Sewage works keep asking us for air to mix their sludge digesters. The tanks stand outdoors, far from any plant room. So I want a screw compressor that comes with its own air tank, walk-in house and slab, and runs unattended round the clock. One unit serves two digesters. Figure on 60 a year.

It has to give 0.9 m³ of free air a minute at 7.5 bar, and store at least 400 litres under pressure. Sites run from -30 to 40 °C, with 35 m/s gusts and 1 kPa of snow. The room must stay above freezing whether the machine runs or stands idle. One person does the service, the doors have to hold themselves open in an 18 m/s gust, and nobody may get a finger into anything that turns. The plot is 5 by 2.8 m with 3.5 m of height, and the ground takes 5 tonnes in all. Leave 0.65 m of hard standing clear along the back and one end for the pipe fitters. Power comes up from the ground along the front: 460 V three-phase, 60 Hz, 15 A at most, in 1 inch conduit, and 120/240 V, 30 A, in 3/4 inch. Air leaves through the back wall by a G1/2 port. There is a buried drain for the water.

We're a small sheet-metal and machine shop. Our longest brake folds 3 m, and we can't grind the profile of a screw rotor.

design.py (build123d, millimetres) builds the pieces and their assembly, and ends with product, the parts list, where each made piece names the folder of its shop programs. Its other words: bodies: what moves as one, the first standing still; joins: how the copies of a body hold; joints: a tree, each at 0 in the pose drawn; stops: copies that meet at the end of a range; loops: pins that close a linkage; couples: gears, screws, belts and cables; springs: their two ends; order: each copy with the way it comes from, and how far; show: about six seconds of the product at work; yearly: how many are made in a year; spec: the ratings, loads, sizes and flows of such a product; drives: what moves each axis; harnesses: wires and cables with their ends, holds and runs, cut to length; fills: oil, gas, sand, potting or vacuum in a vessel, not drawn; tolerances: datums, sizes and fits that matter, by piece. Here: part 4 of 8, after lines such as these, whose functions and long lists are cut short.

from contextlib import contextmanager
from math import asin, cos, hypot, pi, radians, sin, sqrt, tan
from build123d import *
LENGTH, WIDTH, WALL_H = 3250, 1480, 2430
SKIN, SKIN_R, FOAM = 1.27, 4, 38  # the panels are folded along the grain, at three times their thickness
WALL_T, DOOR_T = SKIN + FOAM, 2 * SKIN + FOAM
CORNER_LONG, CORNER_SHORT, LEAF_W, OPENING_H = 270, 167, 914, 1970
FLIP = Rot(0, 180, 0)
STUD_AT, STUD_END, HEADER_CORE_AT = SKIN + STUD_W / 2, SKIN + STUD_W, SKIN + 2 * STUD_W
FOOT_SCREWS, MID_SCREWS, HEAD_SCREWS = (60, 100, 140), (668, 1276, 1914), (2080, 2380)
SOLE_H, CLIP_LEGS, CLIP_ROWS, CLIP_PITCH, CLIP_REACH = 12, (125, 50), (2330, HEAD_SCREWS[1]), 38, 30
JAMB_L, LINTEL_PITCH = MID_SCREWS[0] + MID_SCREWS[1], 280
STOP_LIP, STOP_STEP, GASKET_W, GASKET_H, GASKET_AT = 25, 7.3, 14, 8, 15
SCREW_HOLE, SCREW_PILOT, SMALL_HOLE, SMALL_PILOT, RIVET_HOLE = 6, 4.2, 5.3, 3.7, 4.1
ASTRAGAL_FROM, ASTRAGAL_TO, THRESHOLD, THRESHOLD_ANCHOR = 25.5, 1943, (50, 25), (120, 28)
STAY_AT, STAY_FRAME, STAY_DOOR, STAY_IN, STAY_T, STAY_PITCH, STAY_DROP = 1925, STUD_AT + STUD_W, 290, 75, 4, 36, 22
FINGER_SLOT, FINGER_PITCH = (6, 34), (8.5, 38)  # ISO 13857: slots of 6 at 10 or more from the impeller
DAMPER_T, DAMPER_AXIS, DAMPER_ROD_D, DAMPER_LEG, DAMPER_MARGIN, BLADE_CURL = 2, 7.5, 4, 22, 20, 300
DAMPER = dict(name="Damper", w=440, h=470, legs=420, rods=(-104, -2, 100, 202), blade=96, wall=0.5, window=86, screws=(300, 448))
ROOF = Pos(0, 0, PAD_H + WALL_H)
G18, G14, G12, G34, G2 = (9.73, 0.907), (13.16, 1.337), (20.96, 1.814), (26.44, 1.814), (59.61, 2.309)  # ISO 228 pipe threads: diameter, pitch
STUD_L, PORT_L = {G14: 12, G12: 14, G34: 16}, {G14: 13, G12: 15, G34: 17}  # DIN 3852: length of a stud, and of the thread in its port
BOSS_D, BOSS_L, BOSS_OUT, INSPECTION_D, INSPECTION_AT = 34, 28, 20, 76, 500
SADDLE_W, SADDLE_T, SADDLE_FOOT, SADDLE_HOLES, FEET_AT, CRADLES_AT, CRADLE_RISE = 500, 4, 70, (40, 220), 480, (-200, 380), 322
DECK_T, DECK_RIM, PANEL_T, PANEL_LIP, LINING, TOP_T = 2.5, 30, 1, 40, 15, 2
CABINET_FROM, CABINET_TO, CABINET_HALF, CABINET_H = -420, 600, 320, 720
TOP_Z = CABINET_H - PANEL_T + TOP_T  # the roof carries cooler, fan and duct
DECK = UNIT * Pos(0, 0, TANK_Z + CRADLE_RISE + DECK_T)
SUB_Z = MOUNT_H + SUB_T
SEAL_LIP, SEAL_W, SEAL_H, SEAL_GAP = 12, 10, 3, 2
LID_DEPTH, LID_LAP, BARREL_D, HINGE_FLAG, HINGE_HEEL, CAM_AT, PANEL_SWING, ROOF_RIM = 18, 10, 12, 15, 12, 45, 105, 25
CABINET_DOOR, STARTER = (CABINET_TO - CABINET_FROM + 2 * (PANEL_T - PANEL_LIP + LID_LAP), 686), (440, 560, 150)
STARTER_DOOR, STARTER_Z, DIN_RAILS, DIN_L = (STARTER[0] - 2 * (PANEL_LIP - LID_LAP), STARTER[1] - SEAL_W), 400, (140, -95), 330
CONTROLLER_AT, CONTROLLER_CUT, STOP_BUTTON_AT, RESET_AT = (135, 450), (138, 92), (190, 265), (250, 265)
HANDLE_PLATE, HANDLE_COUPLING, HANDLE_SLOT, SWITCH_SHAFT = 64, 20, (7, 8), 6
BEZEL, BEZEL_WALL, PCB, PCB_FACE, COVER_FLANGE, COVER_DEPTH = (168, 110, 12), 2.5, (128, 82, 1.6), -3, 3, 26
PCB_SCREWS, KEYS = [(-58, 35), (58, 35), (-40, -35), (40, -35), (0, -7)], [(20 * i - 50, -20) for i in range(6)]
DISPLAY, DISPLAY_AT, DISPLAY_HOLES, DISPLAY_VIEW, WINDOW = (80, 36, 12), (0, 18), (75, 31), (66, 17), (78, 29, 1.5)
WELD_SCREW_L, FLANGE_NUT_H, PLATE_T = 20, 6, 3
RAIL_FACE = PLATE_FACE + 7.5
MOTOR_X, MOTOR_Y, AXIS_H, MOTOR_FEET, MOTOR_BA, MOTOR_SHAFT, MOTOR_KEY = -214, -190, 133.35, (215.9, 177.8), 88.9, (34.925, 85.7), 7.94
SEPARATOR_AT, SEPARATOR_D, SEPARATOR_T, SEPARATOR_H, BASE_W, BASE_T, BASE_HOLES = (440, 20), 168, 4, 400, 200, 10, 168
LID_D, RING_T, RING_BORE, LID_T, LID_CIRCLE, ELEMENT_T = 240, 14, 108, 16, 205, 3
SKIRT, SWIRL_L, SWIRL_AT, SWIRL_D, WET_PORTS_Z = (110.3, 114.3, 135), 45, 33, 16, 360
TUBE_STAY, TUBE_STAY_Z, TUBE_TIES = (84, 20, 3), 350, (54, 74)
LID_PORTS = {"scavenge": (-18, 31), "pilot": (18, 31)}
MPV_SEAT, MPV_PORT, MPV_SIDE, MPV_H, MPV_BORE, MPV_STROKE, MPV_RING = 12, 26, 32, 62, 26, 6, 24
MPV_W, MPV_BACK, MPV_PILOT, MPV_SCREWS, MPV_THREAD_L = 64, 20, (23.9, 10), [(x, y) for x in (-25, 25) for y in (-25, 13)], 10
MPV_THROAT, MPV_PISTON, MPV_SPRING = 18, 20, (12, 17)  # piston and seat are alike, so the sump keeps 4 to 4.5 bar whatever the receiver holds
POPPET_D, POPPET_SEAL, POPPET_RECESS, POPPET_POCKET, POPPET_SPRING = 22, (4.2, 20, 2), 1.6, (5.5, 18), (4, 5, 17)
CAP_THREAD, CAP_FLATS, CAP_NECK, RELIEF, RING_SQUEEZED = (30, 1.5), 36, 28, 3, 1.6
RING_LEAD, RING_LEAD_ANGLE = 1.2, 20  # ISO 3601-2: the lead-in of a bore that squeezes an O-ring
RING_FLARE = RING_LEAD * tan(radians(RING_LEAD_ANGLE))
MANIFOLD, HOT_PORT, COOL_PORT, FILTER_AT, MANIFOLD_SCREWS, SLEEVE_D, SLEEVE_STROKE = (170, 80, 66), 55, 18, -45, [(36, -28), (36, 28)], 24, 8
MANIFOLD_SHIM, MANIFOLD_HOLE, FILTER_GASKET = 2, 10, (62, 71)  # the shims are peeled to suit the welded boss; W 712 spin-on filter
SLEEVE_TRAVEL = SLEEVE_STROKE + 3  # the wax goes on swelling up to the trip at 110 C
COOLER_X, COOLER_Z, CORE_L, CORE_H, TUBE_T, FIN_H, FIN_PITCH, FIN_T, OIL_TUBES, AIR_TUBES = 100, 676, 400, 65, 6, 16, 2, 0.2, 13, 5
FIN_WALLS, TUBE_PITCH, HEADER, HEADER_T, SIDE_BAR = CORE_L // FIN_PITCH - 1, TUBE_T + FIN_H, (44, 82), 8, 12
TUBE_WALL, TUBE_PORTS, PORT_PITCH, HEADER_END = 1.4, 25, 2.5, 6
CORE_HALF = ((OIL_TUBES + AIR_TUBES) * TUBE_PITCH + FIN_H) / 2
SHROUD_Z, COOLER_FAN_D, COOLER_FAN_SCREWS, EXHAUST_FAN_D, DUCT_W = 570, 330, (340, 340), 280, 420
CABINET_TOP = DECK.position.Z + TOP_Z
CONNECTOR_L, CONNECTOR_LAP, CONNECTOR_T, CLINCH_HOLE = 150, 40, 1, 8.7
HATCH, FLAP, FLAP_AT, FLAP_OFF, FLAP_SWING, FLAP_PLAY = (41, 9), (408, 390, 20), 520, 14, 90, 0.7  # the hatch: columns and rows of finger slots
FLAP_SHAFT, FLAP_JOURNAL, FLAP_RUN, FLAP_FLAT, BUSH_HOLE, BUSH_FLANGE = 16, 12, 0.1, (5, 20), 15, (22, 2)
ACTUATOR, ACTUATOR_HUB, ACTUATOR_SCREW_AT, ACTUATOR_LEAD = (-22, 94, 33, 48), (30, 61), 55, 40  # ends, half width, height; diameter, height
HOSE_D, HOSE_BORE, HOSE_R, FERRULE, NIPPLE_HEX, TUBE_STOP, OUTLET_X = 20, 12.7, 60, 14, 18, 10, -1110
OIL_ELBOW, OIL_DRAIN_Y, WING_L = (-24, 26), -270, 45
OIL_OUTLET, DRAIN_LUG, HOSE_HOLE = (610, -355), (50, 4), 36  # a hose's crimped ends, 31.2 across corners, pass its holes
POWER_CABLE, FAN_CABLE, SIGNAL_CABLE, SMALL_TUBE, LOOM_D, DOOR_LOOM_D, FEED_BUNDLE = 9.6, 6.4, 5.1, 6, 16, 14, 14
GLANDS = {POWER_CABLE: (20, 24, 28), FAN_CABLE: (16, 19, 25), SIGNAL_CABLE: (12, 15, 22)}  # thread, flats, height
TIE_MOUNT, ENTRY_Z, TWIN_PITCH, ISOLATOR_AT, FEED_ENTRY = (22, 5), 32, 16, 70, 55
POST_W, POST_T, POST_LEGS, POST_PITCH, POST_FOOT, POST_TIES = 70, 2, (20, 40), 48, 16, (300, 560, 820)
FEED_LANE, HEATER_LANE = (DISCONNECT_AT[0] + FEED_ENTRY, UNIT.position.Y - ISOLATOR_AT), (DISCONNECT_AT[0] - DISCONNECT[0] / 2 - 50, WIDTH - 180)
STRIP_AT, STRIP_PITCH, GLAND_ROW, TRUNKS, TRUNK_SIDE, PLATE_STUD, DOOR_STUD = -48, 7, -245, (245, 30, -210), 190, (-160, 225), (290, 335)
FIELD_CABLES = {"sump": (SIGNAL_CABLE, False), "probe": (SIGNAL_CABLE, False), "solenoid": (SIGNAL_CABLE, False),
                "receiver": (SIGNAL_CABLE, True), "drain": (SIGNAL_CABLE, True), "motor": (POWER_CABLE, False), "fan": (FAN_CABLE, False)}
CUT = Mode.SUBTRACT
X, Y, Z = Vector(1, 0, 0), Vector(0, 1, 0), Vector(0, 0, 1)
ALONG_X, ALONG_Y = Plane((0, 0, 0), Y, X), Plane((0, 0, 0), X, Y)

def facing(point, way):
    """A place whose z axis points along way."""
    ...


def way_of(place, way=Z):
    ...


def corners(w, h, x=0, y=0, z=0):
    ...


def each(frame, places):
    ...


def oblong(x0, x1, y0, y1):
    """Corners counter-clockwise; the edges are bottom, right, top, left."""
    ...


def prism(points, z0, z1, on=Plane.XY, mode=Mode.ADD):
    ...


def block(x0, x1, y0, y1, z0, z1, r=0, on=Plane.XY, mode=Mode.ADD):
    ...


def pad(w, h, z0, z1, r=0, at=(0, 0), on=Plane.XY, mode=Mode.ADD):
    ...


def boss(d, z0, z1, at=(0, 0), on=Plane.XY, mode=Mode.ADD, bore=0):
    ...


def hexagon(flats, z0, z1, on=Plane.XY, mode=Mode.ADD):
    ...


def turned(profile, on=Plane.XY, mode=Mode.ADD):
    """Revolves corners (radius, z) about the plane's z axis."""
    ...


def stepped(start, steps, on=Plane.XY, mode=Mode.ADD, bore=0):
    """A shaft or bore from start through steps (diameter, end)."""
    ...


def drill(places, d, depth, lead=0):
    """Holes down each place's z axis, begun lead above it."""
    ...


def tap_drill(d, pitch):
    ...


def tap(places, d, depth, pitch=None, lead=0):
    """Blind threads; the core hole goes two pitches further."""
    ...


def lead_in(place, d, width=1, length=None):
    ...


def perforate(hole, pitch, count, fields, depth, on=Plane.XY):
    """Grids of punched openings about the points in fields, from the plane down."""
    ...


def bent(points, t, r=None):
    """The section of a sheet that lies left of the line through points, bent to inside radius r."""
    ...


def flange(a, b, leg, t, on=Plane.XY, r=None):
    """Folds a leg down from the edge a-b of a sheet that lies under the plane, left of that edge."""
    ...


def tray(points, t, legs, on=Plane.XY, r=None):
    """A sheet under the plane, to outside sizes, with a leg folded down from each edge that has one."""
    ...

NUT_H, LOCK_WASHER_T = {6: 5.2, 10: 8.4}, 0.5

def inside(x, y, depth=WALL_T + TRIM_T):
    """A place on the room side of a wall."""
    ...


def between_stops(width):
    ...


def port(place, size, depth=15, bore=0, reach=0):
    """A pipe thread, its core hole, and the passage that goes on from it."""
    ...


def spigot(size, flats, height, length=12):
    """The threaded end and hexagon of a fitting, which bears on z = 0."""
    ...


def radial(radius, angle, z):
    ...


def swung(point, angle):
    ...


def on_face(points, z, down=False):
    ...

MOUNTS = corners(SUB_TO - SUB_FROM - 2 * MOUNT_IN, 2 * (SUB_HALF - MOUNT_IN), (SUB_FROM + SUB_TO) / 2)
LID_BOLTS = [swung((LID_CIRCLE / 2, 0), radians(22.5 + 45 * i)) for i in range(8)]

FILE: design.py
def make_separator_flange():
    with BuildPart() as part:
        boss(LID_D, 0, RING_T, bore=RING_BORE)
        drill(on_face(LID_BOLTS, RING_T), 10, RING_T)
    return part.part


def make_separator_inlet():
    """Its side opening sends air and oil round the wall, outside the skirt that keeps the bulk of the oil off the element."""
    with BuildPart() as part:
        boss(BOSS_D, -SWIRL_L, 0)
        port(Pos(), G34, PORT_L[G34], 22, SWIRL_L - 3)
        drill([facing((BOSS_D / 2, 0, -SWIRL_AT), X)], SWIRL_D, BOSS_D / 2)
    return part.part

TUBE_STAY_AT = Plane((-SEPARATOR_D / 2, 0, TUBE_STAY_Z), -X, Y).location


def make_tube_stay():
    """An arm on the separator, to which the scavenge and pilot lines are tied."""
    length, width, t = TUBE_STAY
    with BuildPart() as part:
        prism([(0, -width / 2), (length, -width / 2, 4), (length, width / 2, 4), (0, width / 2)], -t / 2, t / 2)
        drill([Pos(x - width / 2, 0, t / 2) for x in TUBE_TIES], 6, t)
    return part.part


def make_separator_lid():
    with BuildPart() as part:
        boss(LID_D, 0, LID_T)
        drill(on_face(LID_BOLTS, LID_T), 11, LID_T)
        for at in LID_PORTS.values():
            port(Pos(*at, LID_T), G18, LID_T)
        stepped(0, [(MPV_RING, LID_T - RELIEF), (MPV_RING + 2 * RING_SQUEEZED, LID_T)], mode=CUT)
        lead_in(Pos(0, 0, LID_T), MPV_RING + 2 * RING_SQUEEZED, RING_FLARE, RING_LEAD)
        tap(on_face(MPV_SCREWS, LID_T), 6, MPV_THREAD_L)
    return part.part


def make_separator_element():
    """Glass fibre on a perforated core, with a gasketed flange."""
    with BuildPart() as part:
        stepped(-130, [(100, 0), (190, ELEMENT_T)])
        boss(84, -126, ELEMENT_T, mode=CUT)
        drill([radial(51, 45 * i, z) for i in range(8) for z in (-25, -55, -85)], 10, 12)
    return part.part


MPV_OUTLET, MPV_PISTON_TOP, MPV_SPRING_L = facing((0, -MPV_SIDE, MPV_PORT), -Y), 64, 42
POPPET_VENT = radial(6.5, 0, MPV_SEAT + 33.5)


def make_pressure_valve_body():
    """Its pilot and O-ring plug into the lid; four screws hold it down and set the way that its outlet faces."""
    with BuildPart() as part:
        block(-MPV_W / 2, MPV_W / 2, -MPV_SIDE, MPV_BACK, 0, MPV_H, 4)
        boss(MPV_PILOT[0], -MPV_PILOT[1], 0)
        chamfer(part.edges().group_by(Axis.Z)[0], 1)
        drill(on_face(MPV_SCREWS, MPV_H), 6.6, MPV_H)
        stepped(-MPV_PILOT[1], [(MPV_THROAT, MPV_SEAT), (MPV_BORE, MPV_H - RELIEF), (CAP_NECK + 2 * RING_SQUEEZED, MPV_H)], mode=CUT)
        port(Pos(0, 0, MPV_H), CAP_THREAD, 17)
        lead_in(Pos(0, 0, MPV_H), CAP_NECK + 2 * RING_SQUEEZED, RING_FLARE, RING_LEAD)
        lead_in(Pos(0, 0, MPV_H - 20), MPV_BORE)
        port(MPV_OUTLET, G12, PORT_L[G12], 16, MPV_SIDE)
    return part.part


def make_check_poppet():
    """Its rubber disc seals the seat; the rim round it limits the squeeze to a fifth."""
    with BuildPart() as part:
        stepped(MPV_SEAT, [(POPPET_D, MPV_SEAT + 5), (7.95, MPV_SEAT + 32)])
        chamfer(part.edges().group_by(Axis.Z)[-1], 0.5)
        boss(POPPET_SEAL[1], MPV_SEAT, MPV_SEAT + POPPET_RECESS, mode=CUT)
        tap([Pos(0, 0, MPV_SEAT) * FLIP], 4, 10)
        boss(POPPET_POCKET[0], MPV_SEAT + POPPET_POCKET[1], MPV_SEAT + 32, mode=CUT)
    return part.part


def make_pressure_piston():
    """The room behind the poppet's stem is vented, so that its spring shuts the poppet at once."""
    top = MPV_PISTON_TOP
    with BuildPart() as part:
        stepped(MPV_SEAT + 5, [(13, top - 15), (MPV_PISTON - 0.1, top - 10), (MPV_PISTON - 5, top - 6), (MPV_PISTON - 0.1, top)])
        boss(8, MPV_SEAT + 5, MPV_SEAT + 35, mode=CUT)
        drill([POPPET_VENT], 2, 4)
    return part.part


def make_pressure_cap():
    seat = MPV_PISTON_TOP + MPV_SPRING_L
    with BuildPart() as part:
        stepped(MPV_H - 14, [(CAP_THREAD[0], MPV_H - RELIEF), (CAP_NECK, MPV_H)])
        chamfer(part.edges().group_by(Axis.Z)[0], 1)
        hexagon(CAP_FLATS, MPV_H, seat + 6)
        stepped(MPV_H - 14, [(MPV_PISTON, MPV_PISTON_TOP + MPV_STROKE), (MPV_SPRING[1] + 1, seat), (2.5, seat + 6)], mode=CUT)
        lead_in(Pos(0, 0, MPV_H - 14) * FLIP, MPV_PISTON)
    return part.part


MANIFOLD_PORTS = {"in": facing((HOT_PORT, MANIFOLD[1] / 2, MANIFOLD[2] / 2), Y), "hot": Pos(HOT_PORT, 0, MANIFOLD[2]),
                  "cool": Pos(COOL_PORT, 0, MANIFOLD[2]),
                  "filter": Pos(FILTER_AT, 0, MANIFOLD[2]), "out": facing((FILTER_AT, -MANIFOLD[1] / 2, MANIFOLD[2] / 2), -Y)}
SLEEVE_AXIS, SLEEVE_FLOOR, SLEEVE_FROM, SLEEVE_TO, CHAMBER_AT, FILTER_THREAD = facing((0, 0, MANIFOLD[2] / 2), X), -30, 8, 52, 42, (19.05, 1.588)


def make_oil_manifold():
    mouth = MANIFOLD[0] / 2
    with BuildPart() as part:
        pad(*MANIFOLD[:2], 0, MANIFOLD[2])
        stepped(SLEEVE_FLOOR, [(SLEEVE_D - 2, SLEEVE_FROM - SLEEVE_TRAVEL), (SLEEVE_D, CHAMBER_AT), (tap_drill(*CAP_THREAD), mouth - 17),
                               (CAP_THREAD[0], mouth - RELIEF), (CAP_NECK + 2 * RING_SQUEEZED, mouth)], Plane(SLEEVE_AXIS), CUT)
        lead_in(SLEEVE_AXIS * Pos(0, 0, mouth), CAP_NECK + 2 * RING_SQUEEZED, RING_FLARE, RING_LEAD)
        lead_in(SLEEVE_AXIS * Pos(0, 0, CHAMBER_AT), SLEEVE_D, 0.5)
        port(MANIFOLD_PORTS["in"], G12, PORT_L[G12], tap_drill(*G12), MANIFOLD[1] / 2)
        port(MANIFOLD_PORTS["hot"], G12, PORT_L[G12], tap_drill(*G12), MANIFOLD[2] / 2)
        port(MANIFOLD_PORTS["cool"], G12, PORT_L[G12], 8, MANIFOLD[2] / 2)
        port(MANIFOLD_PORTS["filter"], FILTER_THREAD, 14, 12, MANIFOLD[2] / 2 + 6)
        port(MANIFOLD_PORTS["out"], G14, PORT_L[G14], 9, MANIFOLD[1] / 2)
        drill([Pos(FILTER_AT + 19, 0, MANIFOLD[2])], 9, MANIFOLD[2] / 2)
        drill(on_face(MANIFOLD_SCREWS, MANIFOLD[2]), MANIFOLD_HOLE, MANIFOLD[2])
    return part.part


def make_thermal_sleeve():
    """Cold, its upper holes let oil past the cooler; hot, they are covered and its groove meets the cooler's return."""
    groove = COOL_PORT + SLEEVE_STROKE
    with BuildPart() as part:
        stepped(SLEEVE_FROM, [(SLEEVE_D - 0.06, groove - 3.5), (SLEEVE_D - 3, groove + 3.5), (SLEEVE_D - 0.06, SLEEVE_TO)])
        chamfer(part.edges().group_by(Axis.Z)[0], 0.4)
        boss(16, SLEEVE_FROM, SLEEVE_TO - 2.5, mode=CUT)
        drill([radial(13, 90 * i, z) for i in range(4) for z in (groove, CHAMBER_AT + 3.5)], 6, 8)
    return part.part


def make_thermal_cap():
    with BuildPart() as part:
        stepped(-14, [(CAP_THREAD[0], -RELIEF), (CAP_NECK, 0)])
        chamfer(part.edges().group_by(Axis.Z)[0], 1)
        hexagon(CAP_FLATS, 0, 8)
        tap([Pos(0, 0, -14) * FLIP], 10, 13, 1)
    return part.part


def make_wax_element():
    with BuildPart() as part:
        stepped(SLEEVE_TO, [(5, SLEEVE_TO + 4), (16, MANIFOLD[0] / 2 - 14), (10, MANIFOLD[0] / 2 - 4)])
    return part.part


def make_oil_filter():
    inner, outer = (d / 2 for d in FILTER_GASKET)
    with BuildPart() as part:
        turned([(FILTER_THREAD[0] / 2, 2), (inner, 2), (inner, 0), (outer, 0), (outer, 2), (38, 2), (38, 93, 10), (0, 93), (0, 91), (36, 91, 8),
                (36, 12), (FILTER_THREAD[0] / 2, 12)])
        drill([Rot(0, 0, 60 * i) * Pos(19, 0, 12) for i in range(6)], 6, 10)
    return part.part


# ---- Cooler -------------------------------------------------------------------------------
HEADERS = {"Oil": (OIL_TUBES, -AIR_TUBES * TUBE_PITCH / 2 - HEADER_END / 4), "Air": (AIR_TUBES, OIL_TUBES * TUBE_PITCH / 2 + HEADER_END / 4)}
SIDE_BAR_SCREWS = [facing((side * (CORE_HALF + SIDE_BAR + PANEL_T), y, 0), X * side) for side in (-1, 1) for y in (-150, 150)]
SHROUD_SCREWS = corners(2 * (CORE_HALF + SIDE_BAR + 16), 300)


def cooler_port(name, side):
    return Pos(COOLER_X + HEADERS[name][1], side * (CORE_L + HEADER[0]) / 2, COOLER_Z - HEADER[1] / 2 - 16) * FLIP


def header_length(tubes):
    return tubes * TUBE_PITCH - HEADER_END / 2


def make_cooler_tube():
    """A flat extrusion with narrow ports."""
    half = CORE_L / 2 + HEADER_T + 2
    with BuildPart() as part:
        pad(TUBE_T, CORE_H, -half, half, 2, on=ALONG_Y)
        perforate((TUBE_T - 2 * TUBE_WALL, PORT_PITCH - TUBE_WALL), (1, PORT_PITCH), (1, TUBE_PORTS), [(0, 0)], half, ALONG_Y)
    return part.part


def make_cooler_fin():
    """A folded strip: walls along x, crests along y."""
    upper, lower = [], []
    for i in range(FIN_WALLS):
        x, rising = i * FIN_PITCH, 1 if i % 2 == 0 else -1
        upper += [(x - rising * FIN_T / 2, z) for z in (FIN_T * (i > 0), FIN_H)[::rising]]
        lower += [(x + rising * FIN_T / 2, z) for z in (0, FIN_H - FIN_T * (i < FIN_WALLS - 1))[::rising]]
    with BuildPart() as part:
        prism(upper + lower[::-1], -CORE_H, 0, Plane.XZ)
    return part.part


def make_tube_plate():
    tubes = OIL_TUBES + AIR_TUBES
    with BuildPart() as part:
        with BuildSketch():
            Rectangle(tubes * TUBE_PITCH, HEADER[1])
            with GridLocations(TUBE_PITCH, 1, tubes, 1):
                RectangleRounded(TUBE_T + 0.1, CORE_H + 0.1, 2.05, mode=CUT)
        extrude(amount=HEADER_T)
    return part.part


def make_cooler_header(tubes):
    """A channel that is open toward -y, where it is welded to the tube plate; its port is underneath."""
    (w, h), half = HEADER, header_length(tubes) / 2
    with BuildPart() as part:
        block(HEADER_T - w / 2, w / 2, -h / 2, h / 2, -half, half, on=ALONG_X)
        pad(w - 2 * HEADER_T, h - 2 * HEADER_T, -half, half, on=ALONG_X, mode=CUT)
        boss(24, -h / 2, HEADER_T - h / 2, mode=CUT)
    return part.part


def make_header_cap():
    with BuildPart() as part:
        pad(HEADER[0] - 2 * HEADER_T - 0.1, HEADER[1] - 2 * HEADER_T - 0.1, -HEADER_END, 0)
    return part.part


def make_header_baffle():
    """Between oil and air. It is welded to the bare tube plate from both sides; the headers then butt on it and are welded from outside."""
    with BuildPart() as part:
        block(HEADER_T - HEADER[0] / 2, HEADER[0] / 2, -HEADER[1] / 2, HEADER[1] / 2, -HEADER_END / 2, HEADER_END / 2)
    return part.part


def make_cooler_boss():
    with BuildPart() as part:
        stepped(-16 - HEADER_T, [(23.9, -16), (32, 0)])
        port(Pos(), G12, PORT_L[G12], 16, 16 + HEADER_T)
    return part.part


def make_side_bar():
    with BuildPart() as part:
        pad(SIDE_BAR, CORE_H, 2 - CORE_L / 2, CORE_L / 2 - 2, on=ALONG_Y)
        drill([facing((SIDE_BAR / 2, s.position.Y, 0), X) for s in SIDE_BAR_SCREWS[:2]], 10, SIDE_BAR)
    return part.part


def make_shroud():
    """Hangs from the cabinet's roof and carries cooler and fan; z = 0 is its underside."""
    x, top, half = CORE_HALF + SIDE_BAR + PANEL_T, CABINET_H - 2 * PANEL_T - SHROUD_Z, CORE_L / 2 - 4
    under = Plane((0, 0, 0), X, -Z)
    with BuildPart() as part:
        prism(bent([(x + 28, -top), (x, -top), (x, 0), (-x, 0), (-x, -top), (-x - 28, -top)], PANEL_T), -half, half, ALONG_Y)
        for side in (-1, 1):
            flange((side * (x - 3), side * half), (-side * (x - 3), side * half), COOLER_Z - CORE_H / 2 - 1 - SHROUD_Z, PANEL_T, under)
        boss(COOLER_FAN_D + 6, 0, PANEL_T, mode=CUT)
        drill(corners(*COOLER_FAN_SCREWS, z=PANEL_T) + each(Pos(0, 0, top + PANEL_T), SHROUD_SCREWS), CLINCH_HOLE, PANEL_T)
        drill(each(Pos(0, 0, COOLER_Z - SHROUD_Z), SIDE_BAR_SCREWS), 6.6, PANEL_T)
    return part.part


# ---- Cabinet, starter and duct ------------------------------------------------------------
CABINET_MID = (CABINET_FROM + CABINET_TO) / 2
OIL_DRAIN_HOLE = Pos(SEPARATOR_AT[0] + SEPARATOR_D / 2 + BOSS_OUT + OIL_ELBOW[1], OIL_DRAIN_Y)
CRADLE_BOLTS = [Pos(x + side * SADDLE_HOLES[0], j * SADDLE_HOLES[1]) for x, side in zip(CRADLES_AT, (-1, 1)) for j in (-1, 1)]
PANEL_FACES = {"Left": Plane((CABINET_FROM - PANEL_T, 0, 0), -Y, -X).location, "Right": Plane((CABINET_TO + PANEL_T, 0, 0), Y, X).location,
               "Back": Plane((CABINET_MID, CABINET_HALF + PANEL_T, 0), -X, Y).location}
BACK_HALF, TOP_ROW, HOSE_EXIT = (CABINET_TO - CABINET_FROM) / 2 - 2, CABINET_H - 15, ((CORE_L + HEADER[0]) / 2, 512)
FOOT_ROW, ROOF_ROW = ([Pos(x, y) for x in (-260, 0, 260)] for y in (16, TOP_ROW))
DECK_NUTS = [face * s * inside(0, 0, PANEL_T + DECK_T) for face in PANEL_FACES.values() for s in FOOT_ROW]
BACK_SCREWS = [Pos(side * (BACK_HALF - 15), y) for side in (-1, 1) for y in (120, 360, 600)]
STARTER_SCREWS, DIN_SCREWS = corners(300, 360, y=10), [Pos(x, y) for x in (10 - DIN_L / 2, DIN_L / 2 - 10) for y in DIN_RAILS]
DUCT_FOOT_ROW = CORE_L / 2 + HEADER[0] + 10  # the screws' tips pass outside the cooler's headers
DUCT_FOOT_SCREWS = [Pos(x, -DUCT_FOOT_ROW, SKIN) for x in (-150, 150)]
CONTROLLER_SCREWS = corners(CONTROLLER_CUT[0] + 14, CONTROLLER_CUT[1] - 12)
DUCT_H = ROOF.position.Z - CABINET_TOP - DAMPER_T - CONNECTOR_L + CONNECTOR_LAP
CONNECTOR_BORE = (DUCT_W, DUCT_W + 2 * SKIN + 0.4)
CONNECTOR_SCREWS = [facing((DUCT_W / 2 + CONNECTOR_T, y, -CONNECTOR_LAP / 2), X) for y in (-120, 120)]  # from the duct's top
POST = DECK * PANEL_FACES["Left"] * Pos(ISOLATOR_AT, TOP_ROW, TOP_T)
POST_L = ROOF.position.Z - POST.position.Z
POST_FOOT_SCREWS = [Pos(side * POST_PITCH / 2, 0, POST_T) for side in (-1, 1)]
POST_HEAD_SCREWS = [facing((side * POST_PITCH / 2, POST_L - POST_T, POST_LEGS[1] - 12), -Y) for side in (-1, 1)]
DUCT_SEAM_SCREWS = [facing((DUCT_W / 2 - 14, DUCT_W / 2 + SKIN, z), Y) for z in (80, DUCT_H / 2, DUCT_H - 80)]
HATCH_FACE = facing((0, -DUCT_W / 2, FLAP_AT - (FLAP_SHAFT + FLAP[1]) / 2), -Y)
# On the flap's axis; z points to the actuator, x across the duct and y down
FLAP_AXIS = facing((0, SKIN + FLAP_OFF - DUCT_W / 2, FLAP_AT), -X)
FLAP_BEARINGS = [FLAP_AXIS * turn * Pos(0, 0, DUCT_W / 2) for turn in (FLIP, Pos())]
FLAP_SHOULDER, FLAP_ENDS = DUCT_W / 2 - SKIN - BUSH_FLANGE[1] - FLAP_PLAY, (-DUCT_W / 2 - 6, DUCT_W / 2 + ACTUATOR_HUB[1] + 4)
ACTUATOR_SCREWS = [Pos(ACTUATOR[1] - 12, -ACTUATOR[2] - y, 2) for y in (12, 32)]
HUB_SCREW = facing((-ACTUATOR_HUB[0] / 2, 0, ACTUATOR_SCREW_AT), -X)


def make_deck():
    with BuildPart() as part:
        tray(oblong(CABINET_FROM, CABINET_TO, -CABINET_HALF, CABINET_HALF), DECK_T, [DECK_RIM] * 4, Plane((0, 0, -DECK_T), X, -Z))
        drill(MOUNTS, 9, DECK_T)
        drill(CRADLE_BOLTS, 11, DECK_T)
        drill(DECK_NUTS, 6, DECK_T)
        drill([OIL_DRAIN_HOLE], HOSE_HOLE, DECK_T)
    return part.part


def make_end_panel(name):
    half, top = CABINET_HALF - 2 * PANEL_T, CABINET_H - 3
    with BuildPart() as part:
        block(-half, half, 2, top, -PANEL_T, 0)
        flange((half, DECK_RIM), (half, CABINET_H - ROOF_RIM - 1), PANEL_LIP, PANEL_T)
        flange((-half, CABINET_H - ROOF_RIM - 1), (-half, DECK_RIM), PANEL_LIP, PANEL_T)
        drill(FOOT_ROW, SMALL_HOLE, PANEL_T)
        drill(ROOF_ROW + each(PANEL_FACES[name].inverse() * PANEL_FACES["Back"], BACK_SCREWS), SMALL_PILOT, 2 * PANEL_T)
        if name == "Left":
            drill(each(Pos(0, STARTER_Z), STARTER_SCREWS), 6.2, PANEL_T)
            drill(each(Pos(ISOLATOR_AT, TOP_ROW, -POST_T), POST_FOOT_SCREWS), SMALL_HOLE, PANEL_T)
            gland_holes(Pos(0, STARTER_Z))
        else:
            drill([Pos(*HOSE_EXIT)], HOSE_HOLE, PANEL_T)
            perforate((110, 8), (124, 14), (4, 20), [(0, 240)], PANEL_T)
    return part.part


def make_back_panel():
    with BuildPart() as part:
        block(-BACK_HALF, BACK_HALF, 2, CABINET_H - 3, -PANEL_T, 0)
        drill(FOOT_ROW + BACK_SCREWS, SMALL_HOLE, PANEL_T)
        drill(ROOF_ROW, SMALL_PILOT, PANEL_T)
        perforate((120, 8), (134, 14), (2, 18), [(CABINET_MID - MOTOR_X, SUB_Z + AXIS_H)], PANEL_T)
    return part.part


def make_cabinet_roof():
    out = PANEL_T + TOP_T
    with BuildPart() as part:
        tray(oblong(CABINET_FROM - out, CABINET_TO + out, -CABINET_HALF, CABINET_HALF + out), TOP_T, [ROOF_RIM] * 4)
        pad(DUCT_W - 16, CORE_L, -TOP_T, 0, 8, (COOLER_X, 0), mode=CUT)
        drill([Pos(0, 0, -TOP_Z) * face * s * Pos(0, 0, TOP_T) for face in PANEL_FACES.values() for s in ROOF_ROW], SMALL_HOLE, TOP_T)
        drill(each((DECK * Pos(0, 0, TOP_Z)).inverse() * POST, POST_FOOT_SCREWS), SMALL_PILOT, POST_T + TOP_T)
        drill(each(Pos(COOLER_X), SHROUD_SCREWS), 6.6, TOP_T)
        drill([Pos(COOLER_X) * Rot(0, 0, a) * s for a in (0, 180) for s in DUCT_FOOT_SCREWS], SMALL_PILOT, SKIN + TOP_T)
    return part.part


def make_lining(w, h):
    with BuildPart() as part:
        pad(w, h, -LINING, 0)
    return part.part


def make_grommet(t=PANEL_T):
    """Split, so that it goes round the fitted hose."""
    with BuildPart() as part:
        bore, seat = HOSE_D / 2 + 0.1, HOSE_HOLE / 2
        turned([(bore, -t - 4), (seat - 1, -t - 4), (seat + 1.5, -t), (seat, -t), (seat, 0), (seat + 3, 0), (seat + 3, 3, 2), (bore, 3)])
        block(-HOSE_HOLE, 0, -0.25, 0.25, -t - 4, 3, mode=CUT)
    return part.part


def make_panel_door(size, controls=False):
    """Its hinges are at x = 0, its face at z = 0."""
    with BuildPart() as part:
        tray(oblong(0, size[0], 0, size[1]), PANEL_T, [LID_DEPTH - SEAL_GAP * controls] * 4)
        drill([Pos(size[0] - CAM_AT, size[1] / 2)], 19.2, PANEL_T)
        if controls:
            pad(*CONTROLLER_CUT, -PANEL_T, 0, 3, CONTROLLER_AT, mode=CUT)
            drill(each(Pos(*CONTROLLER_AT), CONTROLLER_SCREWS), SMALL_HOLE, PANEL_T)
            drill([Pos(*STOP_BUTTON_AT), Pos(*RESET_AT), Pos(*HANDLE_AT)], 22.5, PANEL_T)  # 22 hole
    return part.part


def make_starter_door_seal():
    """A foam frame on the box's lips, which the door's edge squeezes by a third."""
    x, y = STARTER_DOOR[0] / 2, STARTER[1] / 2 - 2 * PANEL_T
    with BuildPart() as part:
        block(-x, x + 3, -y, y, 0, SEAL_H, 2)
        pad(2 * (x - SEAL_W), 2 * (y - SEAL_W), 0, SEAL_H, 2, mode=CUT)
    return part.part


def make_hinge_pin():
    with BuildPart() as part:
        stepped(-30, [(BARREL_D, 0), (6.8, 20)])
        chamfer(part.edges().group_by(Axis.Z)[-1], 1)
    return part.part


def make_hinge_socket():
    """Its flag is welded to the door; its heel meets the panel when the door is open."""
    heel = [swung(p, radians(PANEL_SWING)) for p in ((0, BARREL_D / 2), (-HINGE_HEEL, BARREL_D / 2), (-HINGE_HEEL, 0))]
    with BuildPart() as part:
        prism([*heel, (HINGE_FLAG, -BARREL_D / 2), (HINGE_FLAG, BARREL_D / 2), (0, BARREL_D / 2)], 0, 30)
        boss(BARREL_D, 0, 30)
        boss(7, 0, 23, mode=CUT)
    return part.part


CAM_DEPTH = LID_DEPTH + PANEL_T


def make_lock_body():
    with BuildPart() as part:
        stepped(-CAM_DEPTH, [(19, 0), (28, 4)], bore=12.1)
    return part.part


def make_lock_insert():
    with BuildPart() as part:
        stepped(-CAM_DEPTH, [(12, 4), (16, 6)])
        pad(8, 8, 6, 14)
        pad(8, 8, -CAM_DEPTH - 2, -CAM_DEPTH, 1)
        boss(4, -CAM_DEPTH - 2, -CAM_DEPTH + 8, mode=CUT)
    return part.part


def make_lock_cam():
    """Its edges are ramps, which draw the door onto its seal."""
    with BuildPart() as part:
        block(-10, CAM_AT - 2, -9, 9, -2.5, 0, 5)
        for side in (-1, 1):
            prism([(3 * side, 0), (9 * side, 0), (9 * side, -1.8)], 12, CAM_AT, ALONG_X, CUT)
        pad(8.1, 8.1, -2.5, 0, 1, mode=CUT)
    return part.part


def make_cam_screw():
    with BuildPart() as part:
        stepped(-8, [(4, 0), (12, 1)])
        hexagon(7, 1, 4)
    return part.part


def make_starter_box():
    """Back, sides and front returns in one; top and floor are welded on."""
    w, h, depth = STARTER
    x, half = w / 2, h / 2 - PANEL_T
    with BuildPart() as part:
        prism(bent([(x - PANEL_LIP, -depth), (x, -depth), (x, 0), (-x, 0), (-x, -depth), (PANEL_LIP - x, -depth)], PANEL_T), -half, half, ALONG_Y)
        drill(each(Pos(0, 0, PANEL_T), STARTER_SCREWS), 7, PANEL_T)
        gland_holes()
    return part.part


def make_starter_end(side):
    """side: 1 for the top, -1 for the floor. The door's seal lies on its lip."""
    w, h, depth = STARTER
    wall, lip, edge = Plane((0, side * h / 2, 0), X * -side, Y * side), w / 2 - PANEL_LIP - 0.5, depth - 2 * PANEL_T
    with BuildPart() as part:
        block(-w / 2, w / 2, 0, edge, -PANEL_T, 0, 2 * PANEL_T, wall)
        flange((lip, edge), (-lip, edge), SEAL_LIP, PANEL_T, wall)
        gland_holes()
    return part.part


def make_starter_plate():
    with BuildPart() as part:
        pad(346, 490, 0, PLATE_T, 4, (0, 20))
        drill(each(Pos(0, 0, PLATE_T), STARTER_SCREWS), 7, PLATE_T)
        drill(each(Pos(0, 0, PLATE_T), DIN_SCREWS), 5, PLATE_T)
    return part.part


def make_din_rail():
    """35 x 7.5"""
    with BuildPart() as part:
        prism(bent([(-17.5, 6.5), (-13.5, 6.5), (-13.5, 0), (13.5, 0), (13.5, 6.5), (17.5, 6.5)], 1, 0.5), -DIN_L / 2, DIN_L / 2, ALONG_X)
        drill([Pos(s.position.X, 0, 1) for s in DIN_SCREWS[::2]], SMALL_HOLE, 1)
    return part.part


# name: rail, place along it, width, height, depth, terminals a side
SWITCHGEAR = {"Fan breaker": (0, -100, 45, 90, 78, 3), "Contactor": (0, -45, 45, 85, 95, 6), "Motor breaker": (0, 10, 45, 97, 92, 4),
              "Isolator switch": (0, ISOLATOR_AT, 54, 80, 70, 4), "Control breaker": (0, 125, 36, 85, 70, 2),
              "Terminal strip": (1, STRIP_AT, 28 * STRIP_PITCH, 56, 80, 28), "Safety relay": (1, 75, 45, 99, 108, 9),
              "Power supply": (1, 125, 40, 124, 108, 4), "Earth block": (0, -136, 26, 56, 80, 5)}


def make_switchgear(name):
    """A unit that snaps on the rail, whose face is z = 0."""
    _, _, w, h, depth, poles = SWITCHGEAR[name]
    side = [(17.6, 0), (17.6, -1.1), (17, -1.1), (17.6, -4), (h / 2, -4), (h / 2, 0.7 * depth), (22, 0.7 * depth), (22, depth)]
    with BuildPart() as part:
        prism(side + [(-y, z) for y, z in side[::-1]], -w / 2, w / 2, ALONG_X)
        drill([facing(((i + 0.5) * w / poles - w / 2, end * h / 2, 0.45 * depth), Y * end) for i in range(poles) for end in (-1, 1)], 4, 8)
        if name == "Isolator switch":
            pad(SWITCH_SHAFT, SWITCH_SHAFT, depth, STARTER[2] + LID_DEPTH - RAIL_FACE - HANDLE_COUPLING + HANDLE_SLOT[1] - 1)
    return part.part


HANDLE_AT = (STARTER_DOOR[0] / 2 + SWITCHGEAR["Isolator switch"][1], STARTER_DOOR[1] / 2 + DIN_RAILS[0])


def make_switch_handle():
    """On the door; its coupling takes the isolator's shaft, and lets it go only when the switch is off. Drawn fixed"""
    with BuildPart() as part:
        pad(HANDLE_PLATE, HANDLE_PLATE, 0, 6, 6)
        stepped(-HANDLE_COUPLING, [(22.2, 0), (56, 16)])
        prism([(-28, 16), (28, 16), (26, 36, 6), (-26, 36, 6)], -7, 7, ALONG_X)
        boss(8, -7, 7, (14, 26), ALONG_X, CUT)  # for a padlock
        pad(HANDLE_SLOT[0], 30, -HANDLE_COUPLING, HANDLE_SLOT[1] - HANDLE_COUPLING, mode=CUT)
    return part.part


def make_controller_bezel():
    w, h, top = BEZEL
    with BuildPart() as part:
        pad(w, h, 0, top, 6)
        fillet(part.edges().group_by(Axis.Z)[-1], 2)
        pad(w - 2 * BEZEL_WALL, h - 2 * BEZEL_WALL, 0, top - BEZEL_WALL, 6 - BEZEL_WALL, mode=CUT)
        for screw in CONTROLLER_SCREWS:
            pad(13, 13, 0, top - BEZEL_WALL, 3, tuple(screw.position)[:2])
        for at in PCB_SCREWS:
            boss(7, PCB_FACE, top - BEZEL_WALL, at)
        pad(*WINDOW[:2], top - WINDOW[2], top, 3, DISPLAY_AT, mode=CUT)
        pad(*DISPLAY_VIEW, 0, top, 1, DISPLAY_AT, mode=CUT)
        drill(on_face(KEYS, top), 10.4, BEZEL_WALL)
        drill([screw * FLIP for screw in CONTROLLER_SCREWS], 4, 10)
        drill(on_face(PCB_SCREWS, PCB_FACE, True), 2.4, 10)
    return part.part


def make_display_window():
    with BuildPart() as part:
        pad(WINDOW[0] - 0.6, WINDOW[1] - 0.6, -WINDOW[2], 0, 3)
    return part.part


def make_controller_board():
    """Display and keys are on its underside, all else on top."""
    with BuildPart() as part:
        pad(*PCB[:2], 0, PCB[2], 3)
        drill(on_face(PCB_SCREWS, PCB[2]), 3.2, PCB[2])
        drill(corners(*DISPLAY_HOLES, *DISPLAY_AT, PCB[2]), 2.5, PCB[2])
    return part.part


def make_display():
    """A module of 2 x 16 characters on its pin strip and four snap-in spacers."""
    w, h, top = DISPLAY
    with BuildPart() as part:
        pad(w, h, 2.5, 4.1)
        pad(71, 24, 4.1, top, 0.5)
        pad(64.5, 14.5, top - 0.5, top, 0.5, mode=CUT)
        pad(40.6, 2.5, 0, 2.5, at=(-13, DISPLAY_HOLES[1] / 2))
        for spacer in corners(*DISPLAY_HOLES):
            stepped(-PCB[2], [(2.4, 0), (4.5, 2.5)], Plane(spacer))
    return part.part


def make_key_switch():
    with BuildPart() as part:
        pad(10, 10, 0, 6.4, 1)
        turned([(0, 6.4), (3.2, 6.4), (3.2, 8), (4.8, 8), (4.8, 17, 1), (0, 17)])
    return part.part


def make_controller_cover():
    """It lies on the inside of the door; the plug passes the notch in its lower wall."""
    w, h = CONTROLLER_CUT
    with BuildPart() as part:
        pad(*BEZEL[:2], 0, COVER_FLANGE, 6)
        pad(w + 2, h + 2, 0, COVER_DEPTH, 5)
        fillet(part.edges().group_by(Axis.Z)[-1], 2)
        pad(w - 2, h - 2, 0, COVER_DEPTH - 2, 3, mode=CUT)
        block(-33, 33, -BEZEL[1] / 2, 2 - h / 2, 0, 19, mode=CUT)
        perforate((2, 20), (6, 46), (15, 2), [(0, 0)], 2, Plane.XY.offset(COVER_DEPTH))
        drill(each(Pos(0, 0, COVER_FLANGE), CONTROLLER_SCREWS), SMALL_HOLE, COVER_FLANGE)
    return part.part


def make_stop_button():
    with BuildPart() as part:
        turned([(0, -42), (11.1, -42), (11.1, 0), (15, 0), (15, 12), (9, 12), (9, 20), (20, 20), (20, 32, 8), (0, 32)])
    return part.part


def make_reset_button():
    with BuildPart() as part:
        turned([(0, -42), (11.1, -42), (11.1, 0), (15, 0), (15, 11, 2), (11.5, 11), (11.5, 10), (0, 10)])
    return part.part


def make_duct_half(hatch=False):
    """Two walls, a lap for the other half, and a foot. The front half has the hatch; the other carries the flap's actuator."""
    half = DUCT_W / 2
    with BuildPart() as part:
        prism(bent([(3 - half, -half), (half, -half), (half, half + SKIN), (half - 28, half + SKIN)], SKIN), 2 * SKIN, DUCT_H)
        flange((4 - half, 2 * SKIN), (half - 3, 2 * SKIN), DUCT_FOOT_ROW + 14 - half, SKIN, Plane((0, SKIN - half, 0), -X, Y))
        drill(DUCT_FOOT_SCREWS + DUCT_SEAM_SCREWS, SMALL_HOLE, SKIN)
        drill(each(Rot(0, 0, 180), DUCT_SEAM_SCREWS) + each(Pos(0, 0, DUCT_H), CONNECTOR_SCREWS), SMALL_PILOT, 2 * SKIN)
        if hatch:
            perforate(FINGER_SLOT, FINGER_PITCH, HATCH, [(0, 0)], SKIN, Plane(HATCH_FACE))
            drill(FLAP_BEARINGS[:1], BUSH_HOLE, SKIN)
        else:
            wall = Rot(0, 0, 180) * FLAP_BEARINGS[1]
            drill([wall], BUSH_HOLE, SKIN)
            drill(each(wall, ACTUATOR_SCREWS), SMALL_PILOT, 2 + SKIN)
    return part.part


def make_duct_connector():
    """Coated cloth between a steel flange and a steel band; it takes up 25 mm between duct and ceiling."""
    with BuildPart() as part:
        pad(DAMPER["h"], DAMPER["h"], -CONNECTOR_T, 0, 6)
        pad(*[side + 2 * CONNECTOR_T for side in CONNECTOR_BORE], -CONNECTOR_L, 0, 2)
        pad(*CONNECTOR_BORE, -CONNECTOR_L, 0, 1, mode=CUT)
        drill(corners(*DAMPER["screws"]), SMALL_HOLE, CONNECTOR_T)
        drill([Pos(0, 0, CONNECTOR_LAP - CONNECTOR_L) * Rot(0, 0, a) * s for a in (0, 180) for s in CONNECTOR_SCREWS], SMALL_HOLE, CONNECTOR_T)
    return part.part


def make_winter_flap():
    """Hanging, it covers the hatch and the cooler's air leaves by the roof. As the room cools, the thermostat swings it across the duct,
    and as much of that air comes back as keeps the room at 10 to 15 C."""
    w, length, depth = FLAP
    with BuildPart() as part:
        tray(oblong(FLAP_SHAFT / 2, FLAP_SHAFT / 2 + length, -w / 2, w / 2), DAMPER_T, [depth] * 4, ALONG_X.offset(depth - FLAP_OFF))
    return part.part


def make_flap_shaft():
    """Its shoulders run between the bushes; the actuator's set screw bears on its flat."""
    (start, end), (flat, length), journal = FLAP_ENDS, FLAP_FLAT, FLAP_JOURNAL - FLAP_RUN
    with BuildPart() as part:
        stepped(start, [(journal, -FLAP_SHOULDER), (FLAP_SHAFT, FLAP_SHOULDER), (journal, end)])
        chamfer(part.edges().group_by(Axis.Z)[0] + part.edges().group_by(Axis.Z)[-1], 0.5)
        block(-FLAP_SHAFT, -flat, -FLAP_SHAFT, FLAP_SHAFT, end - length, end, mode=CUT)
    return part.part

def make_flap_bush():
    """It snaps into the wall from the inside."""
    bore, seat, (rim, t) = FLAP_JOURNAL / 2 + 0.05, BUSH_HOLE / 2, BUSH_FLANGE
    with BuildPart() as part:
        turned([(bore, -SKIN - t), (rim / 2, -SKIN - t), (rim / 2, -SKIN), (seat, -SKIN), (seat, 0), (seat + 0.4, 0), (seat - 0.5, 3), (bore, 3)])
    return part.part


def make_flap_actuator():
    """It rides on the shaft; the strap at its tail takes the torque."""
    nose, tail, half, top = ACTUATOR
    with BuildPart() as part:
        block(nose, tail, -half, half, 5, top, 12)
        block(tail - 24, tail, -half - 44, 0, 0, 2, 3)
        block(tail - 20, tail - 4, -16, 0, 2, 5)
        boss(ACTUATOR_HUB[0] - 5.9, 5, top, mode=CUT)
        drill(ACTUATOR_SCREWS, SMALL_HOLE, 2)
    return part.part


def make_actuator_hub():
    d, top = ACTUATOR_HUB
    with BuildPart() as part:
        stepped(5, [(d - 6, ACTUATOR[3] + 0.5), (d, top)], bore=FLAP_JOURNAL)
        drill([HUB_SCREW], 6, d / 2)
    return part.part


# ---- Glands and ties ----------------------------------------------------------------------
def terminal_row(name, side, x=0):
    """In the starter's frame; side is 1 for the top, -1 for the bottom."""
    rail, at, _, h, depth, _ = SWITCHGEAR[name]
    return facing((at + x, DIN_RAILS[rail] + side * h / 2, RAIL_FACE + 0.45 * depth), Y * side)


FIELD_ROWS = {name: terminal_row("Terminal strip", -1, (i - 3) * 4 * STRIP_PITCH) for i, name in enumerate(FIELD_CABLES)}


def through_wall(row):
    """Where a cable that comes straight out of a row of terminals meets the top or floor of the box."""
    return Pos(0, way_of(row).Y * STARTER[1] / 2 - row.position.Y) * row


# name: the gland's place, cable, thickness of the wall
STARTER_GLANDS = {name: (through_wall(FIELD_ROWS[name]), d, PANEL_T) if floor else (inside(FIELD_ROWS[name].position.X, GLAND_ROW, PANEL_T), d,
    2 * PANEL_T)
                  for name, (d, floor) in FIELD_CABLES.items()}
STARTER_GLANDS["feed"] = (through_wall(terminal_row("Isolator switch", 1)), POWER_CABLE, PANEL_T)


def gland_holes(frame=Pos()):
    for place, d, wall in STARTER_GLANDS.values():
        drill([frame * place], GLANDS[d][0] + 0.4, wall)


def make_gland(cable):
    d, flats, height = GLANDS[cable]
    with BuildPart() as part:
        spigot((d, 1.5), flats, 3.5, 8)
        turned([(0, 0), (d / 2, 0), (d / 2, height, d / 5), (0, height)])
        hexagon(flats, 6, height - 7)
        stepped(-8, [(d - 4, height - 12), (cable + 0.1, height)], mode=CUT)
    return part.part


def make_gland_nut(cable):
    d, flats, _ = GLANDS[cable]
    with BuildPart() as part:
        hexagon(flats + 2, 0, 4)
        boss(d, 0, 4, mode=CUT)
    return part.part


def make_tie_mount():
    """The cable runs along x; the tie goes under the bridge."""
    side, height = TIE_MOUNT
    with BuildPart() as part:
        pad(side, side, 0, 1.5, 2)
        pad(12, 6, 1.5, height)
        pad(6, 6, 1.5, height - 1.5, mode=CUT)
    return part.part


def ceiling_run(lane, across, along):
    """Cleats across the room on the lane's x, then along it on the lane's y."""
    x, y = lane
    return [ROOF * Plane(at, way, -Z).location for at, way in [((x, v, 0), Y) for v in across] + [((v, y, 0), X) for v in along]]


CLEATS = {"feed": ceiling_run(FEED_LANE, (170, 430, 690), (1060, 1250, 1440)), "heater": ceiling_run(HEATER_LANE, (170, 510, 850, 1190), (590, 300))}
FLAP_LEAD = DECK * Pos(COOLER_X, 0, TOP_Z) * FLAP_BEARINGS[1] * facing((ACTUATOR_LEAD, -ACTUATOR[2], 12), -Y)
CLEATS["flap"] = ceiling_run(tuple(FLAP_LEAD.position)[:2], (), (1490,))
CLEAT_SCREW = Pos(0, 14, 1.5)


def make_cable_cleat():
    """A tie mount with a screw beside the cable."""
    side, height = TIE_MOUNT
    with BuildPart() as part:
        block(-side / 2, side / 2, -side / 2, side, 0, 1.5, 2)
        pad(12, 6, 1.5, height)
        pad(6, 6, 1.5, height - 1.5, mode=CUT)
        drill([CLEAT_SCREW], SMALL_HOLE, 1.5)
    return part.part


def make_cable_post():
    """A channel from the ceiling to the cabinet's roof, in which the feed comes down. Slots at its foot take up the height."""
    with BuildPart() as part:
        tray(oblong(-POST_W / 2, POST_W / 2, -POST_FOOT, POST_L), POST_T, (0, *POST_LEGS, POST_LEGS[0]), Plane((0, 0, 0), -X, -Z))
        with BuildSketch():
            with Locations(*each(Pos(0, 0, -POST_T), POST_FOOT_SCREWS)):
                SlotCenterToCenter(14, SMALL_HOLE, rotation=90)
        extrude(amount=POST_T, mode=CUT)
        drill(POST_HEAD_SCREWS + [Pos(side * 8, y, POST_T) for side in (-1, 1) for y in POST_TIES], SMALL_HOLE, POST_T)
    return part.part


def make_earth_stud():
    with BuildPart() as part:
        stepped(0, [(12, 2), (6, 14)])
    return part.part


def make_twin_push_in():
    with BuildPart() as part:
        spigot(G12, 24, 8, 7)
        pad(TWIN_PITCH + 13, 13, 8, 30, 6)
        boss(6, -7, 12, mode=CUT)
        pad(TWIN_PITCH + 4, 4, 10, 16, mode=CUT)
        drill([Pos(side * TWIN_PITCH / 2, 0, 30) for side in (-1, 1)], SMALL_TUBE, 15)
    return part.part


# ---- Putting it together -----------------------------------------------------------------------------
# Each copy is entered once, in the order of assembly, with its place, its way in and what joins it.
PLACES, JOINS, BODIES, STEPS, CARRIER = {}, [], {"ground": []}, [[]], ["ground"]
JOINTS, STOPS, LOOPS = [], [], []


def enter(piece, place, body=None):
    PLACES.setdefault(piece, []).append(place)
    name = f"{piece}-{len(PLACES[piece])}"
    BODIES.setdefault(body or CARRIER[-1], []).append(name)
    return name


def step(names, way, travel=60):
    """way: where it comes from, several straight moves from its place outward, or how it is laid in place."""
    if isinstance(way, str):
        STEPS[-1].append({"put": names, "in_place": way})
    elif isinstance(way, list):
        STEPS[-1].append({"put": names, "path": [list(move) for move in way]})
    else:
        STEPS[-1].append({"put": names, "from": list(way), "travel": travel} if STEPS[-1] else {"put": names})


def join(name, **joins):
    for kind, others in joins.items():
        JOINS.extend([name, other, kind] for other in ([others] if isinstance(others, str) else others))


def put(piece, place, way=None, travel=60, body=None, **joins):
    """One copy; it comes down its own z axis unless a way is given."""
    name = enter(piece, place, body)
    step([name], way_of(place) if way is None else way, travel)
    join(name, **joins)
    return name


def fasten(piece, places, travel=60, body=None, then=()):
    """Screws, nuts or rivets, each down its own axis; then: the further moves that take them clear."""
    names, ways = [enter(piece, place, body) for place in places], {}
    for name, place in zip(names, places):
        ways.setdefault(tuple(round(v, 6) + 0 for v in way_of(place)), []).append(name)
    for way, alike in ways.items():
        step(alike, [Vector(way) * travel, *then] if then else way, travel)
    return names


def fasten_locked(piece, d, places, travel=60, then=()):
    """Short screws that are shaken have a spring washer."""
    washers = fasten(f"Lock washer M{d}", places, travel, then=then)
    fasten(piece, [place * Pos(0, 0, LOCK_WASHER_T) for place in places], travel, then=then)
    return washers


def weld_nuts(d, places, sheet):
    for nut in fasten(f"Weld nut M{d}", places):
        join(nut, weld=sheet)  # projection welds


@contextmanager
def aside(group, way, travel=300, body=None):
    """What is built on the bench and then goes in as one."""
    STEPS.append([])
    CARRIER.append(body or CARRIER[-1])
    yield
    CARRIER.pop()
    steps = STEPS.pop()
    STEPS[-1].append({"group": group, "steps": steps})
    step(["@" + group], way, travel)


def joint(name, place, axis=Z, kind="hinge", on="ground", **more):
    JOINTS.append({"name": name, "type": kind, "on": on, "moves": name, "at": list(place.position), "axis": list(way_of(place, axis)), **more})


def build_corner(name, frame, skin, long_leg_stud):
    other = frame * Rot(0, -90, 0)
    turned_over = way_of(frame, Y).Z < 0
    upright = Pos(0, WALL_H) * Rot(0, 0, 180) if turned_over else Pos()
    with aside(name, Z, WALL_H + 50):
        sheet = put(skin, frame)
        put("Corner sole", frame * Pos(0, (WALL_H - SOLE_H) * turned_over), -Z, glue=[sheet, "Pad-1"])
        put("Stud", frame * Pos(CORNER_SHORT - STUD_AT, 0, -SKIN) * upright, -way_of(frame), glue=sheet)
        put(long_leg_stud, other * Pos(STUD_AT - CORNER_LONG, 0, -SKIN) * upright, -way_of(other), glue=sheet)
        put("Wide corner core", other * Pos(STUD_END - CORNER_LONG, -SOLE_H * turned_over, -SKIN), Z, WALL_H + 50, glue=sheet)
        put("Narrow corner core", frame * Pos(WALL_T, -SOLE_H * turned_over, -SKIN), Z, WALL_H + 50, glue=sheet)


def build_panel(frame, width, skin, core, sole, right_stud="Stud"):
    inward = -way_of(frame)
    with aside(skin.lower().replace("skin", "panel"), way_of(frame)):
        sheet = put(skin, frame)
        put(sole, frame, inward, glue=[sheet, "Pad-1"])
        put("Stud", frame * Pos(STUD_AT, 0, -SKIN), inward, glue=sheet)
        put(right_stud, frame * Pos(width - STUD_AT, 0, -SKIN), inward, glue=sheet)
        put(core, frame * Pos(STUD_END, 0, -SKIN), inward, glue=sheet)


def build_stop(name, place, gasket_from=0):
    stop = put(name, place, -way_of(place))
    put(name + " gasket", place * Pos(-GASKET_AT, gasket_from, -STOP_STEP), glue=stop)


def build_opening(name, frame, width):
    inward, head = -way_of(frame), frame * Pos(0, OPENING_H)
    with aside(f"{name.lower()} header", way_of(frame)):
        sheet = put(f"{name} header skin", head)
        put(f"{name} lintel", head * Pos(0, STUD_AT, -SKIN), inward, glue=sheet)
        for outer, inner in ((STUD_AT, STAY_FRAME), (width - STUD_AT, width - STAY_FRAME)):
            stud = put("Header stud", head * Pos(outer, STUD_END, -SKIN), inward, glue=sheet)
            put("Header stud", head * Pos(inner, STUD_END, -SKIN), inward, glue=[sheet, stud])
        put(f"{name} header core", head * Pos(HEADER_CORE_AT, STUD_END, -SKIN), inward, glue=sheet)
    for x in (0, width):
        put("End header batten" if name == "End" else "Header batten", frame * Pos(x, HEAD_SCREWS[0], -WALL_T), inward)
    rows = HEAD_SCREWS[:1] if name == "End" else HEAD_SCREWS  # the end header's upper screws go in with the roof clips
    fasten("Stud screw", [frame * inside(x + side * STUD_AT, y) for x in (0, width) for side in (-1, 1) for y in rows])
    build_stop("Jamb stop", frame * Pos(0, JAMB_L, -WALL_T) * Rot(0, 0, 180))
    build_stop("Jamb stop", frame * Pos(width, 0, -WALL_T))
    sill = frame * Pos(width / 2, 0, -WALL_T - STOP_STEP)
    angle = put(f"{name} threshold", sill * FLIP, -inward)
    put(f"{name} threshold gasket", sill * Pos(between_stops(width) / 2, THRESHOLD[1] - GASKET_W / 2) * Rot(0, 0, 90), glue=angle)
